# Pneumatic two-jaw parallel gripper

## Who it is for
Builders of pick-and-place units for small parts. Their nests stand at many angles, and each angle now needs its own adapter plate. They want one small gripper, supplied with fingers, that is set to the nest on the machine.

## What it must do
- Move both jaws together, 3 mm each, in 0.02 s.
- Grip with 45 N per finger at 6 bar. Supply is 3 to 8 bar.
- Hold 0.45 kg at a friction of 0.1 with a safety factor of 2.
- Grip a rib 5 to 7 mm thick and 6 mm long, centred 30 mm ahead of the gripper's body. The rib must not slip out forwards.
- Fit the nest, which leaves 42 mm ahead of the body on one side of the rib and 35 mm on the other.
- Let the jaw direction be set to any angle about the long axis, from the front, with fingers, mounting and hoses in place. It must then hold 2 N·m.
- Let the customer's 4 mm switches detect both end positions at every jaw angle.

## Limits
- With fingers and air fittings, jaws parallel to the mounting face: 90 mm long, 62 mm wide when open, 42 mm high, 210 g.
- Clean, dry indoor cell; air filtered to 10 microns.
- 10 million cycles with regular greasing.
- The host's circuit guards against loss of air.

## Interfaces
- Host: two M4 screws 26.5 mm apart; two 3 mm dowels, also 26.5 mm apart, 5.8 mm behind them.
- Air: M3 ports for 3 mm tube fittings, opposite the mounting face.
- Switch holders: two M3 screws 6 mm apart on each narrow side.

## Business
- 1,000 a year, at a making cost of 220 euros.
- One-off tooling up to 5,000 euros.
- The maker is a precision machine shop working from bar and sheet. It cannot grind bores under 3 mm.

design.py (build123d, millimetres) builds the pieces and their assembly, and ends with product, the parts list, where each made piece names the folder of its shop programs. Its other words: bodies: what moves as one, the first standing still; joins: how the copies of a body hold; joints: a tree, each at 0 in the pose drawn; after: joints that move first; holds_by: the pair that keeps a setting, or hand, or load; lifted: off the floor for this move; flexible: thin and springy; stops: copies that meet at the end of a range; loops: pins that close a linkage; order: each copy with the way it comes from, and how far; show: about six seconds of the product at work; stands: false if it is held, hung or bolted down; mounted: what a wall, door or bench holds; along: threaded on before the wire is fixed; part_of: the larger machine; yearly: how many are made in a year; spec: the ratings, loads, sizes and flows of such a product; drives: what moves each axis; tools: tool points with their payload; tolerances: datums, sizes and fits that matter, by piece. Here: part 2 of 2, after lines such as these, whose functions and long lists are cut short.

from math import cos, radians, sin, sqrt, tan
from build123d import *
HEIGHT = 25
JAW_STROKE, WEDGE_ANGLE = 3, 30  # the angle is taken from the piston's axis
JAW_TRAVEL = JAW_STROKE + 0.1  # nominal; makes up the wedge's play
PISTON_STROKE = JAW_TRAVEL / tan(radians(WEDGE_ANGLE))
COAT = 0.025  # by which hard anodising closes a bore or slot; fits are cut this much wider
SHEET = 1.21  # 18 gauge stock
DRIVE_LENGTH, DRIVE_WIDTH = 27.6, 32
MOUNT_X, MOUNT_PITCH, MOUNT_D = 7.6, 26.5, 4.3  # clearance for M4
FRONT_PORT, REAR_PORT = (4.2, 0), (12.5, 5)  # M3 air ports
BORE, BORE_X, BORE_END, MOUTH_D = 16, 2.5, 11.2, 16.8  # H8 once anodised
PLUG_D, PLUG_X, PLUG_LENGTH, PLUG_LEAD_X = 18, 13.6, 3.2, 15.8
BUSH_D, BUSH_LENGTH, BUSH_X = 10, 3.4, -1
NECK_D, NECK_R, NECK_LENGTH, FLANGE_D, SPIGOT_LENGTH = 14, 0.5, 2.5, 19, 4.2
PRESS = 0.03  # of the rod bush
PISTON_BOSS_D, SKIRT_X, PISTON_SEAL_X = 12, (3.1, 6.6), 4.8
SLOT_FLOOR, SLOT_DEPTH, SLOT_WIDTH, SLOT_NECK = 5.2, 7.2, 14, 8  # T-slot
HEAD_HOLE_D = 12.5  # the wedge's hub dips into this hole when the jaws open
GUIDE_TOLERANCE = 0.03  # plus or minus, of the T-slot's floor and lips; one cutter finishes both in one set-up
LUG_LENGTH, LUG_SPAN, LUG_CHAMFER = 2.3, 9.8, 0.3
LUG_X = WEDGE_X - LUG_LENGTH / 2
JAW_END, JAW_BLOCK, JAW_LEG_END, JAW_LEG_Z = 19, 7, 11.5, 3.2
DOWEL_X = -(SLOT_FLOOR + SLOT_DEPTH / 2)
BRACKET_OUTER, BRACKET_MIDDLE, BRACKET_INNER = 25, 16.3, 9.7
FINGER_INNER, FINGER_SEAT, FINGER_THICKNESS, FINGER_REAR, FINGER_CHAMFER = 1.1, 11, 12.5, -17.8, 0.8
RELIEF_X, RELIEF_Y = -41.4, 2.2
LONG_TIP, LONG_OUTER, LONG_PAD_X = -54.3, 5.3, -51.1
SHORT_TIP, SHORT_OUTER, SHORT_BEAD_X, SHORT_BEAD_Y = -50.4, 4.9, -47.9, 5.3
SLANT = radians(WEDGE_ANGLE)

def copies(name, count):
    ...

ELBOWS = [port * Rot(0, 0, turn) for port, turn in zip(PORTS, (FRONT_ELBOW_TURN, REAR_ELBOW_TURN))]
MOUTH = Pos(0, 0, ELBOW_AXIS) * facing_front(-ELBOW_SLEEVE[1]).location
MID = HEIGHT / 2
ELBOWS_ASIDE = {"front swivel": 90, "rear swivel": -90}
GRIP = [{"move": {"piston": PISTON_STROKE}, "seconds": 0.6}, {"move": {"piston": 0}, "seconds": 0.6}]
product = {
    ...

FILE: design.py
    "joints": [
        {"name": "head setting", "type": "hinge", "on": "drive", "moves": "head", "at": [0, 0, MID], "axis": [1, 0, 0],
         "after": ELBOWS_ASIDE, "holds_by": ["Clamp segment-1", "Drive housing-1"], "lifted": True},
        # The drive's bush and plug guide the piston; it stands on the head because the wedge's key turns it with the head
        {"name": "piston", "type": "slide", "on": "head", "moves": "piston", "at": [BORE_X, 0, MID], "axis": [1, 0, 0], "range": [0, PISTON_STROKE]},
        {"name": "near jaw", "type": "slide", "on": "head", "moves": "near jaw", "at": [DOWEL_X, -JAW_BLOCK, MID], "axis": [0, -1, 0], "range": [0, JAW_TRAVEL]},
        {"name": "far jaw", "type": "slide", "on": "head", "moves": "far jaw", "at": [DOWEL_X, JAW_BLOCK, MID], "axis": [0, 1, 0], "range": [0, JAW_TRAVEL]},
        # Each elbow swivels until it meets the other. The drag of its undrawn swivel seal holds it
        {"name": "front swivel", "type": "hinge", "on": "drive", "moves": "front elbow", "at": [*FRONT_PORT, HEIGHT], "axis": [0, 0, 1], "range": [0, 160],
         "holds_by": ["Elbow body-1", "Elbow stem-1"]},
        {"name": "rear swivel", "type": "hinge", "on": "drive", "moves": "rear elbow", "at": [*REAR_PORT, HEIGHT], "axis": [0, 0, 1], "range": [-275, 0],
         "holds_by": ["Elbow body-2", "Elbow stem-2"]},
    ],
    "loops": [
        {"between": ["near jaw", "piston"], "type": "slot", "at": [LUG_X, 0, MID - LUG_SPAN / 2 + 1], "axis": [0, 0, 1], "along": [cos(SLANT), sin(SLANT), 0]},
        {"between": ["far jaw", "piston"], "type": "slot", "at": [LUG_X, 0, MID + LUG_SPAN / 2 - 1], "axis": [0, 0, 1], "along": [cos(SLANT), -sin(SLANT), 0]},
    ],
    "stops": [
        {"joint": "piston", "at": 0, "between": ["Piston-1", "Drive housing-1"]},
        {"joint": "piston", "at": PISTON_STROKE, "between": ["Piston-1", "Bore plug-1"]},
    ],
    # Supply: compressed air, 6 bar (3 to 8), from the host's 5/2 valve through two 3 mm tubes. The front port opens the jaws, the rear port closes them.
    # The product has no electrics; proximity switches and the stop circuit belong to the host.
    # 6 bar on the ring between bore and rod gives 104 N to open (138 at 8 bar), between bore and tail 113 N to close.
    # Less 10 N for the seals, and with a friction of 0.1 at lugs, pads and guides, each jaw closes with 56 N on a short finger, and with 47 N at the tool point when fully open.
    # Seals, wedge and T-slot are greased at assembly and at each service
    "drives": [{"joint": "piston", "by": ["Drive housing-1", "Piston-1"], "rated": 104, "peak": 138, "speed": 270}],
    "tools": [{"on": "Long finger-1", "at": [SHORT_BEAD_X, 0, MID], "payload_kg": 0.45}],  # held by a friction of 0.1, with a safety factor of 2
    "order": [
        {"put": ["Drive housing-1"]},
        {"put": ["Rod seal-1"], "from": [1, 0, 0], "travel": 35},
        {"put": ["Rod bush-1"], "from": [1, 0, 0], "travel": 35},
        {"group": "piston", "steps": [
            {"put": ["Piston-1"]},
            {"put": ["Piston seal-1"], "from": [1, 0, 0], "travel": 20}]},
        {"put": ["@piston"], "from": [1, 0, 0], "travel": 42},
        {"group": "plug", "steps": [
            {"put": ["Bore plug-1"]},
            {"put": ["Plug seal-1", "Tail seal-1"], "from": [-1, 0, 0], "travel": 8}]},
        {"put": ["@plug"], "from": [1, 0, 0], "travel": 20},
        {"put": ["Circlip-1"], "from": [1, 0, 0], "travel": 15},
        {"put": ["Clamp segment-1"], "from": [0, 0, 1], "travel": 20},
        {"put": ["Clamp segment-2"], "from": [0, 0, -1], "travel": 20},
        {"group": "head", "steps": [
            {"put": ["Head housing-1"]},
            {"group": "jaws", "steps": [  # greased, and stacked in a nest that has the T-slot's section
                {"put": ["Base jaw-1"]},
                {"put": ["Dowel-1", "Dowel-2"], "from": [0, -1, 0], "travel": 10},
                {"put": ["Wedge-1"], "from": [0, 0, 1], "travel": 15},
                {"group": "far base", "steps": [{"put": ["Base jaw-2"]}, {"put": ["Dowel-3", "Dowel-4"], "from": [0, 1, 0], "travel": 10}]},
                {"put": ["@far base"], "from": [0, 0, 1], "travel": 20}]},
            {"put": ["@jaws"], "from": [0, 1, 0], "travel": 45}]},  # pushed straight from the nest into the slot; drawn open, the wedge's hub dips into the head and keeps all three in
        {"put": ["@head"], "from": [-1, 0, 0], "travel": 20},  # the nose's pin and flats enter the wedge, which then holds the piston while its two screws are tightened
        {"put": copies("Clamp screw", 4), "from": [-1, 0, 0], "travel": 20},
        {"put": ["Wedge screw-1"], "from": [-1, 0, 0], "travel": 15},
        {"put": ["Jaw cover-1"], "from": [-1, 0, 0], "travel": 8},
        {"put": copies("Cover screw", 2), "from": [-1, 0, 0], "travel": 10},
        {"put": ["Switching disc-1"], "from": [1, 0, 0], "travel": 15},
        {"put": ["Disc screw-1"], "from": [1, 0, 0], "travel": 15},
        {"put": ["Rear plate-1"], "from": [1, 0, 0], "travel": 10},
        {"put": copies("Plate screw", 4), "from": [1, 0, 0], "travel": 10},
        {"put": ["Type plate-1"], "from": [0, 0, 1], "travel": 5},
        *[{"put": [f"Elbow {part}-{k}" for part in ("stem", "washer", "body", "ring", "release")], "from": [0, 0, 1], "travel": 20} for k in (1, 2)],
        {"put": ["Finger bracket-1"], "from": [0, -1, 0], "travel": 20},
        {"put": ["Finger bracket-2"], "from": [0, 1, 0], "travel": 20},
        {"put": ["Bracket screw-1", "Bracket screw-2"], "from": [0, -1, 0], "travel": 15},
        {"put": ["Bracket screw-3", "Bracket screw-4"], "from": [0, 1, 0], "travel": 15},
        {"put": ["Long finger-1", "Short finger-1"], "from": [-1, 0, 0], "travel": 20},
        {"put": ["Finger screw-1", "Tip screw-1"], "from": [0, -1, 0], "travel": 22},
        {"put": ["Finger screw-2", "Tip screw-2"], "from": [0, 1, 0], "travel": 22},
    ],
    "show": [
        *GRIP, *GRIP,
        {"move": ELBOWS_ASIDE, "seconds": 0.5},
        {"move": {"head setting": 90}, "seconds": 0.9},
        *GRIP,
        {"move": {"head setting": 0}, "seconds": 0.9},
        {"move": {"front swivel": 0, "rear swivel": 0}, "seconds": 0.5},
    ],
    # The head seats on its pilot bore's floor; the T-slot's floor and lips, between which the jaws run, are gauged from there
    "tolerances": {"Head housing": {
        "general": "ISO 2768-mK",
        "datums": [[-SPIGOT_LENGTH, (FLANGE_D + HEAD_HOLE_D) / 4, 0], [-SPIGOT_LENGTH / 2, (FLANGE_D + COAT) / 2, 0], [DOWEL_X, JAW_END - JAW_BLOCK, SLOT_WIDTH / 2]],
        "features": [{"at": [x, JAW_END - JAW_BLOCK, z], "place": GUIDE_TOLERANCE}
                     for x, z in [(-SLOT_FLOOR, 0), *[(-SLOT_FLOOR - SLOT_DEPTH, up * (SLOT_NECK + SLOT_WIDTH) / 4) for up in (-1, 1)]]]},
        # Only its press fit keeps the rod bush in its seat: these two bands make it ISO 286 H7/s7
        "Drive housing": {"general": "ISO 2768-mK", "features": [{"at": [BUSH_X + BUSH_LENGTH / 2, BUSH_D / 2, 0], "size": "H7"}]},
        "Rod bush": {"general": "ISO 2768-mK", "features": [{"at": [(BUSH_D + PRESS) / 2, 0, BUSH_LENGTH / 2], "size": "js7"}]}},
    "stands": False,
    "mounted": ["Drive housing-1"],
    "part_of": "pick-and-place handling unit",
    "spec": {
        "grams": 190,  # an estimate: 124 for the bare gripper, 62 for brackets and fingers, 4 for the elbows
        "size": [DRIVE_LENGTH + SHEET - LONG_TIP, 2 * BRACKET_OUTER, None],
        "mates": [["Drive housing-1", f"holes {MOUNT_PITCH}"], ["Drive housing-1", "M3"]],
        "work": [{"drive": "piston", "by": "fluid", "out": jaw, "travel": JAW_STROKE, "newtons": 47, "rated": 113 / 2}  # half of the piston's force to each
                 for jaw in ("near jaw", "far jaw")],
        "loads": [
            {"in": "Drive housing-1", "bar": 8},
            {"on": "Long finger-1", "newtons": 70, "way": [0, -1, 0], "at": [(LONG_TIP + LONG_PAD_X) / 2, -FINGER_INNER, MID]},  # the grip at 8 bar
            {"on": "Short finger-1", "newtons": 70, "way": [0, 1, 0], "at": [SHORT_BEAD_X, RELIEF_Y, MID]},
        ],
        "flows": [
            {"of": "air", "bar": 6, "in": list((ELBOWS[0] * MOUTH).position), "out": [(BORE_X + SKIRT_X[0]) / 2, 0, MID - BORE / 2 + 1], "bore": 1},
            {"of": "air", "bar": 6, "in": list((ELBOWS[1] * MOUTH).position), "out": [PLUG_X - PISTON_STROKE / 2, 0, MID - BORE / 2 + 1], "bore": 1},
        ],
    },
}
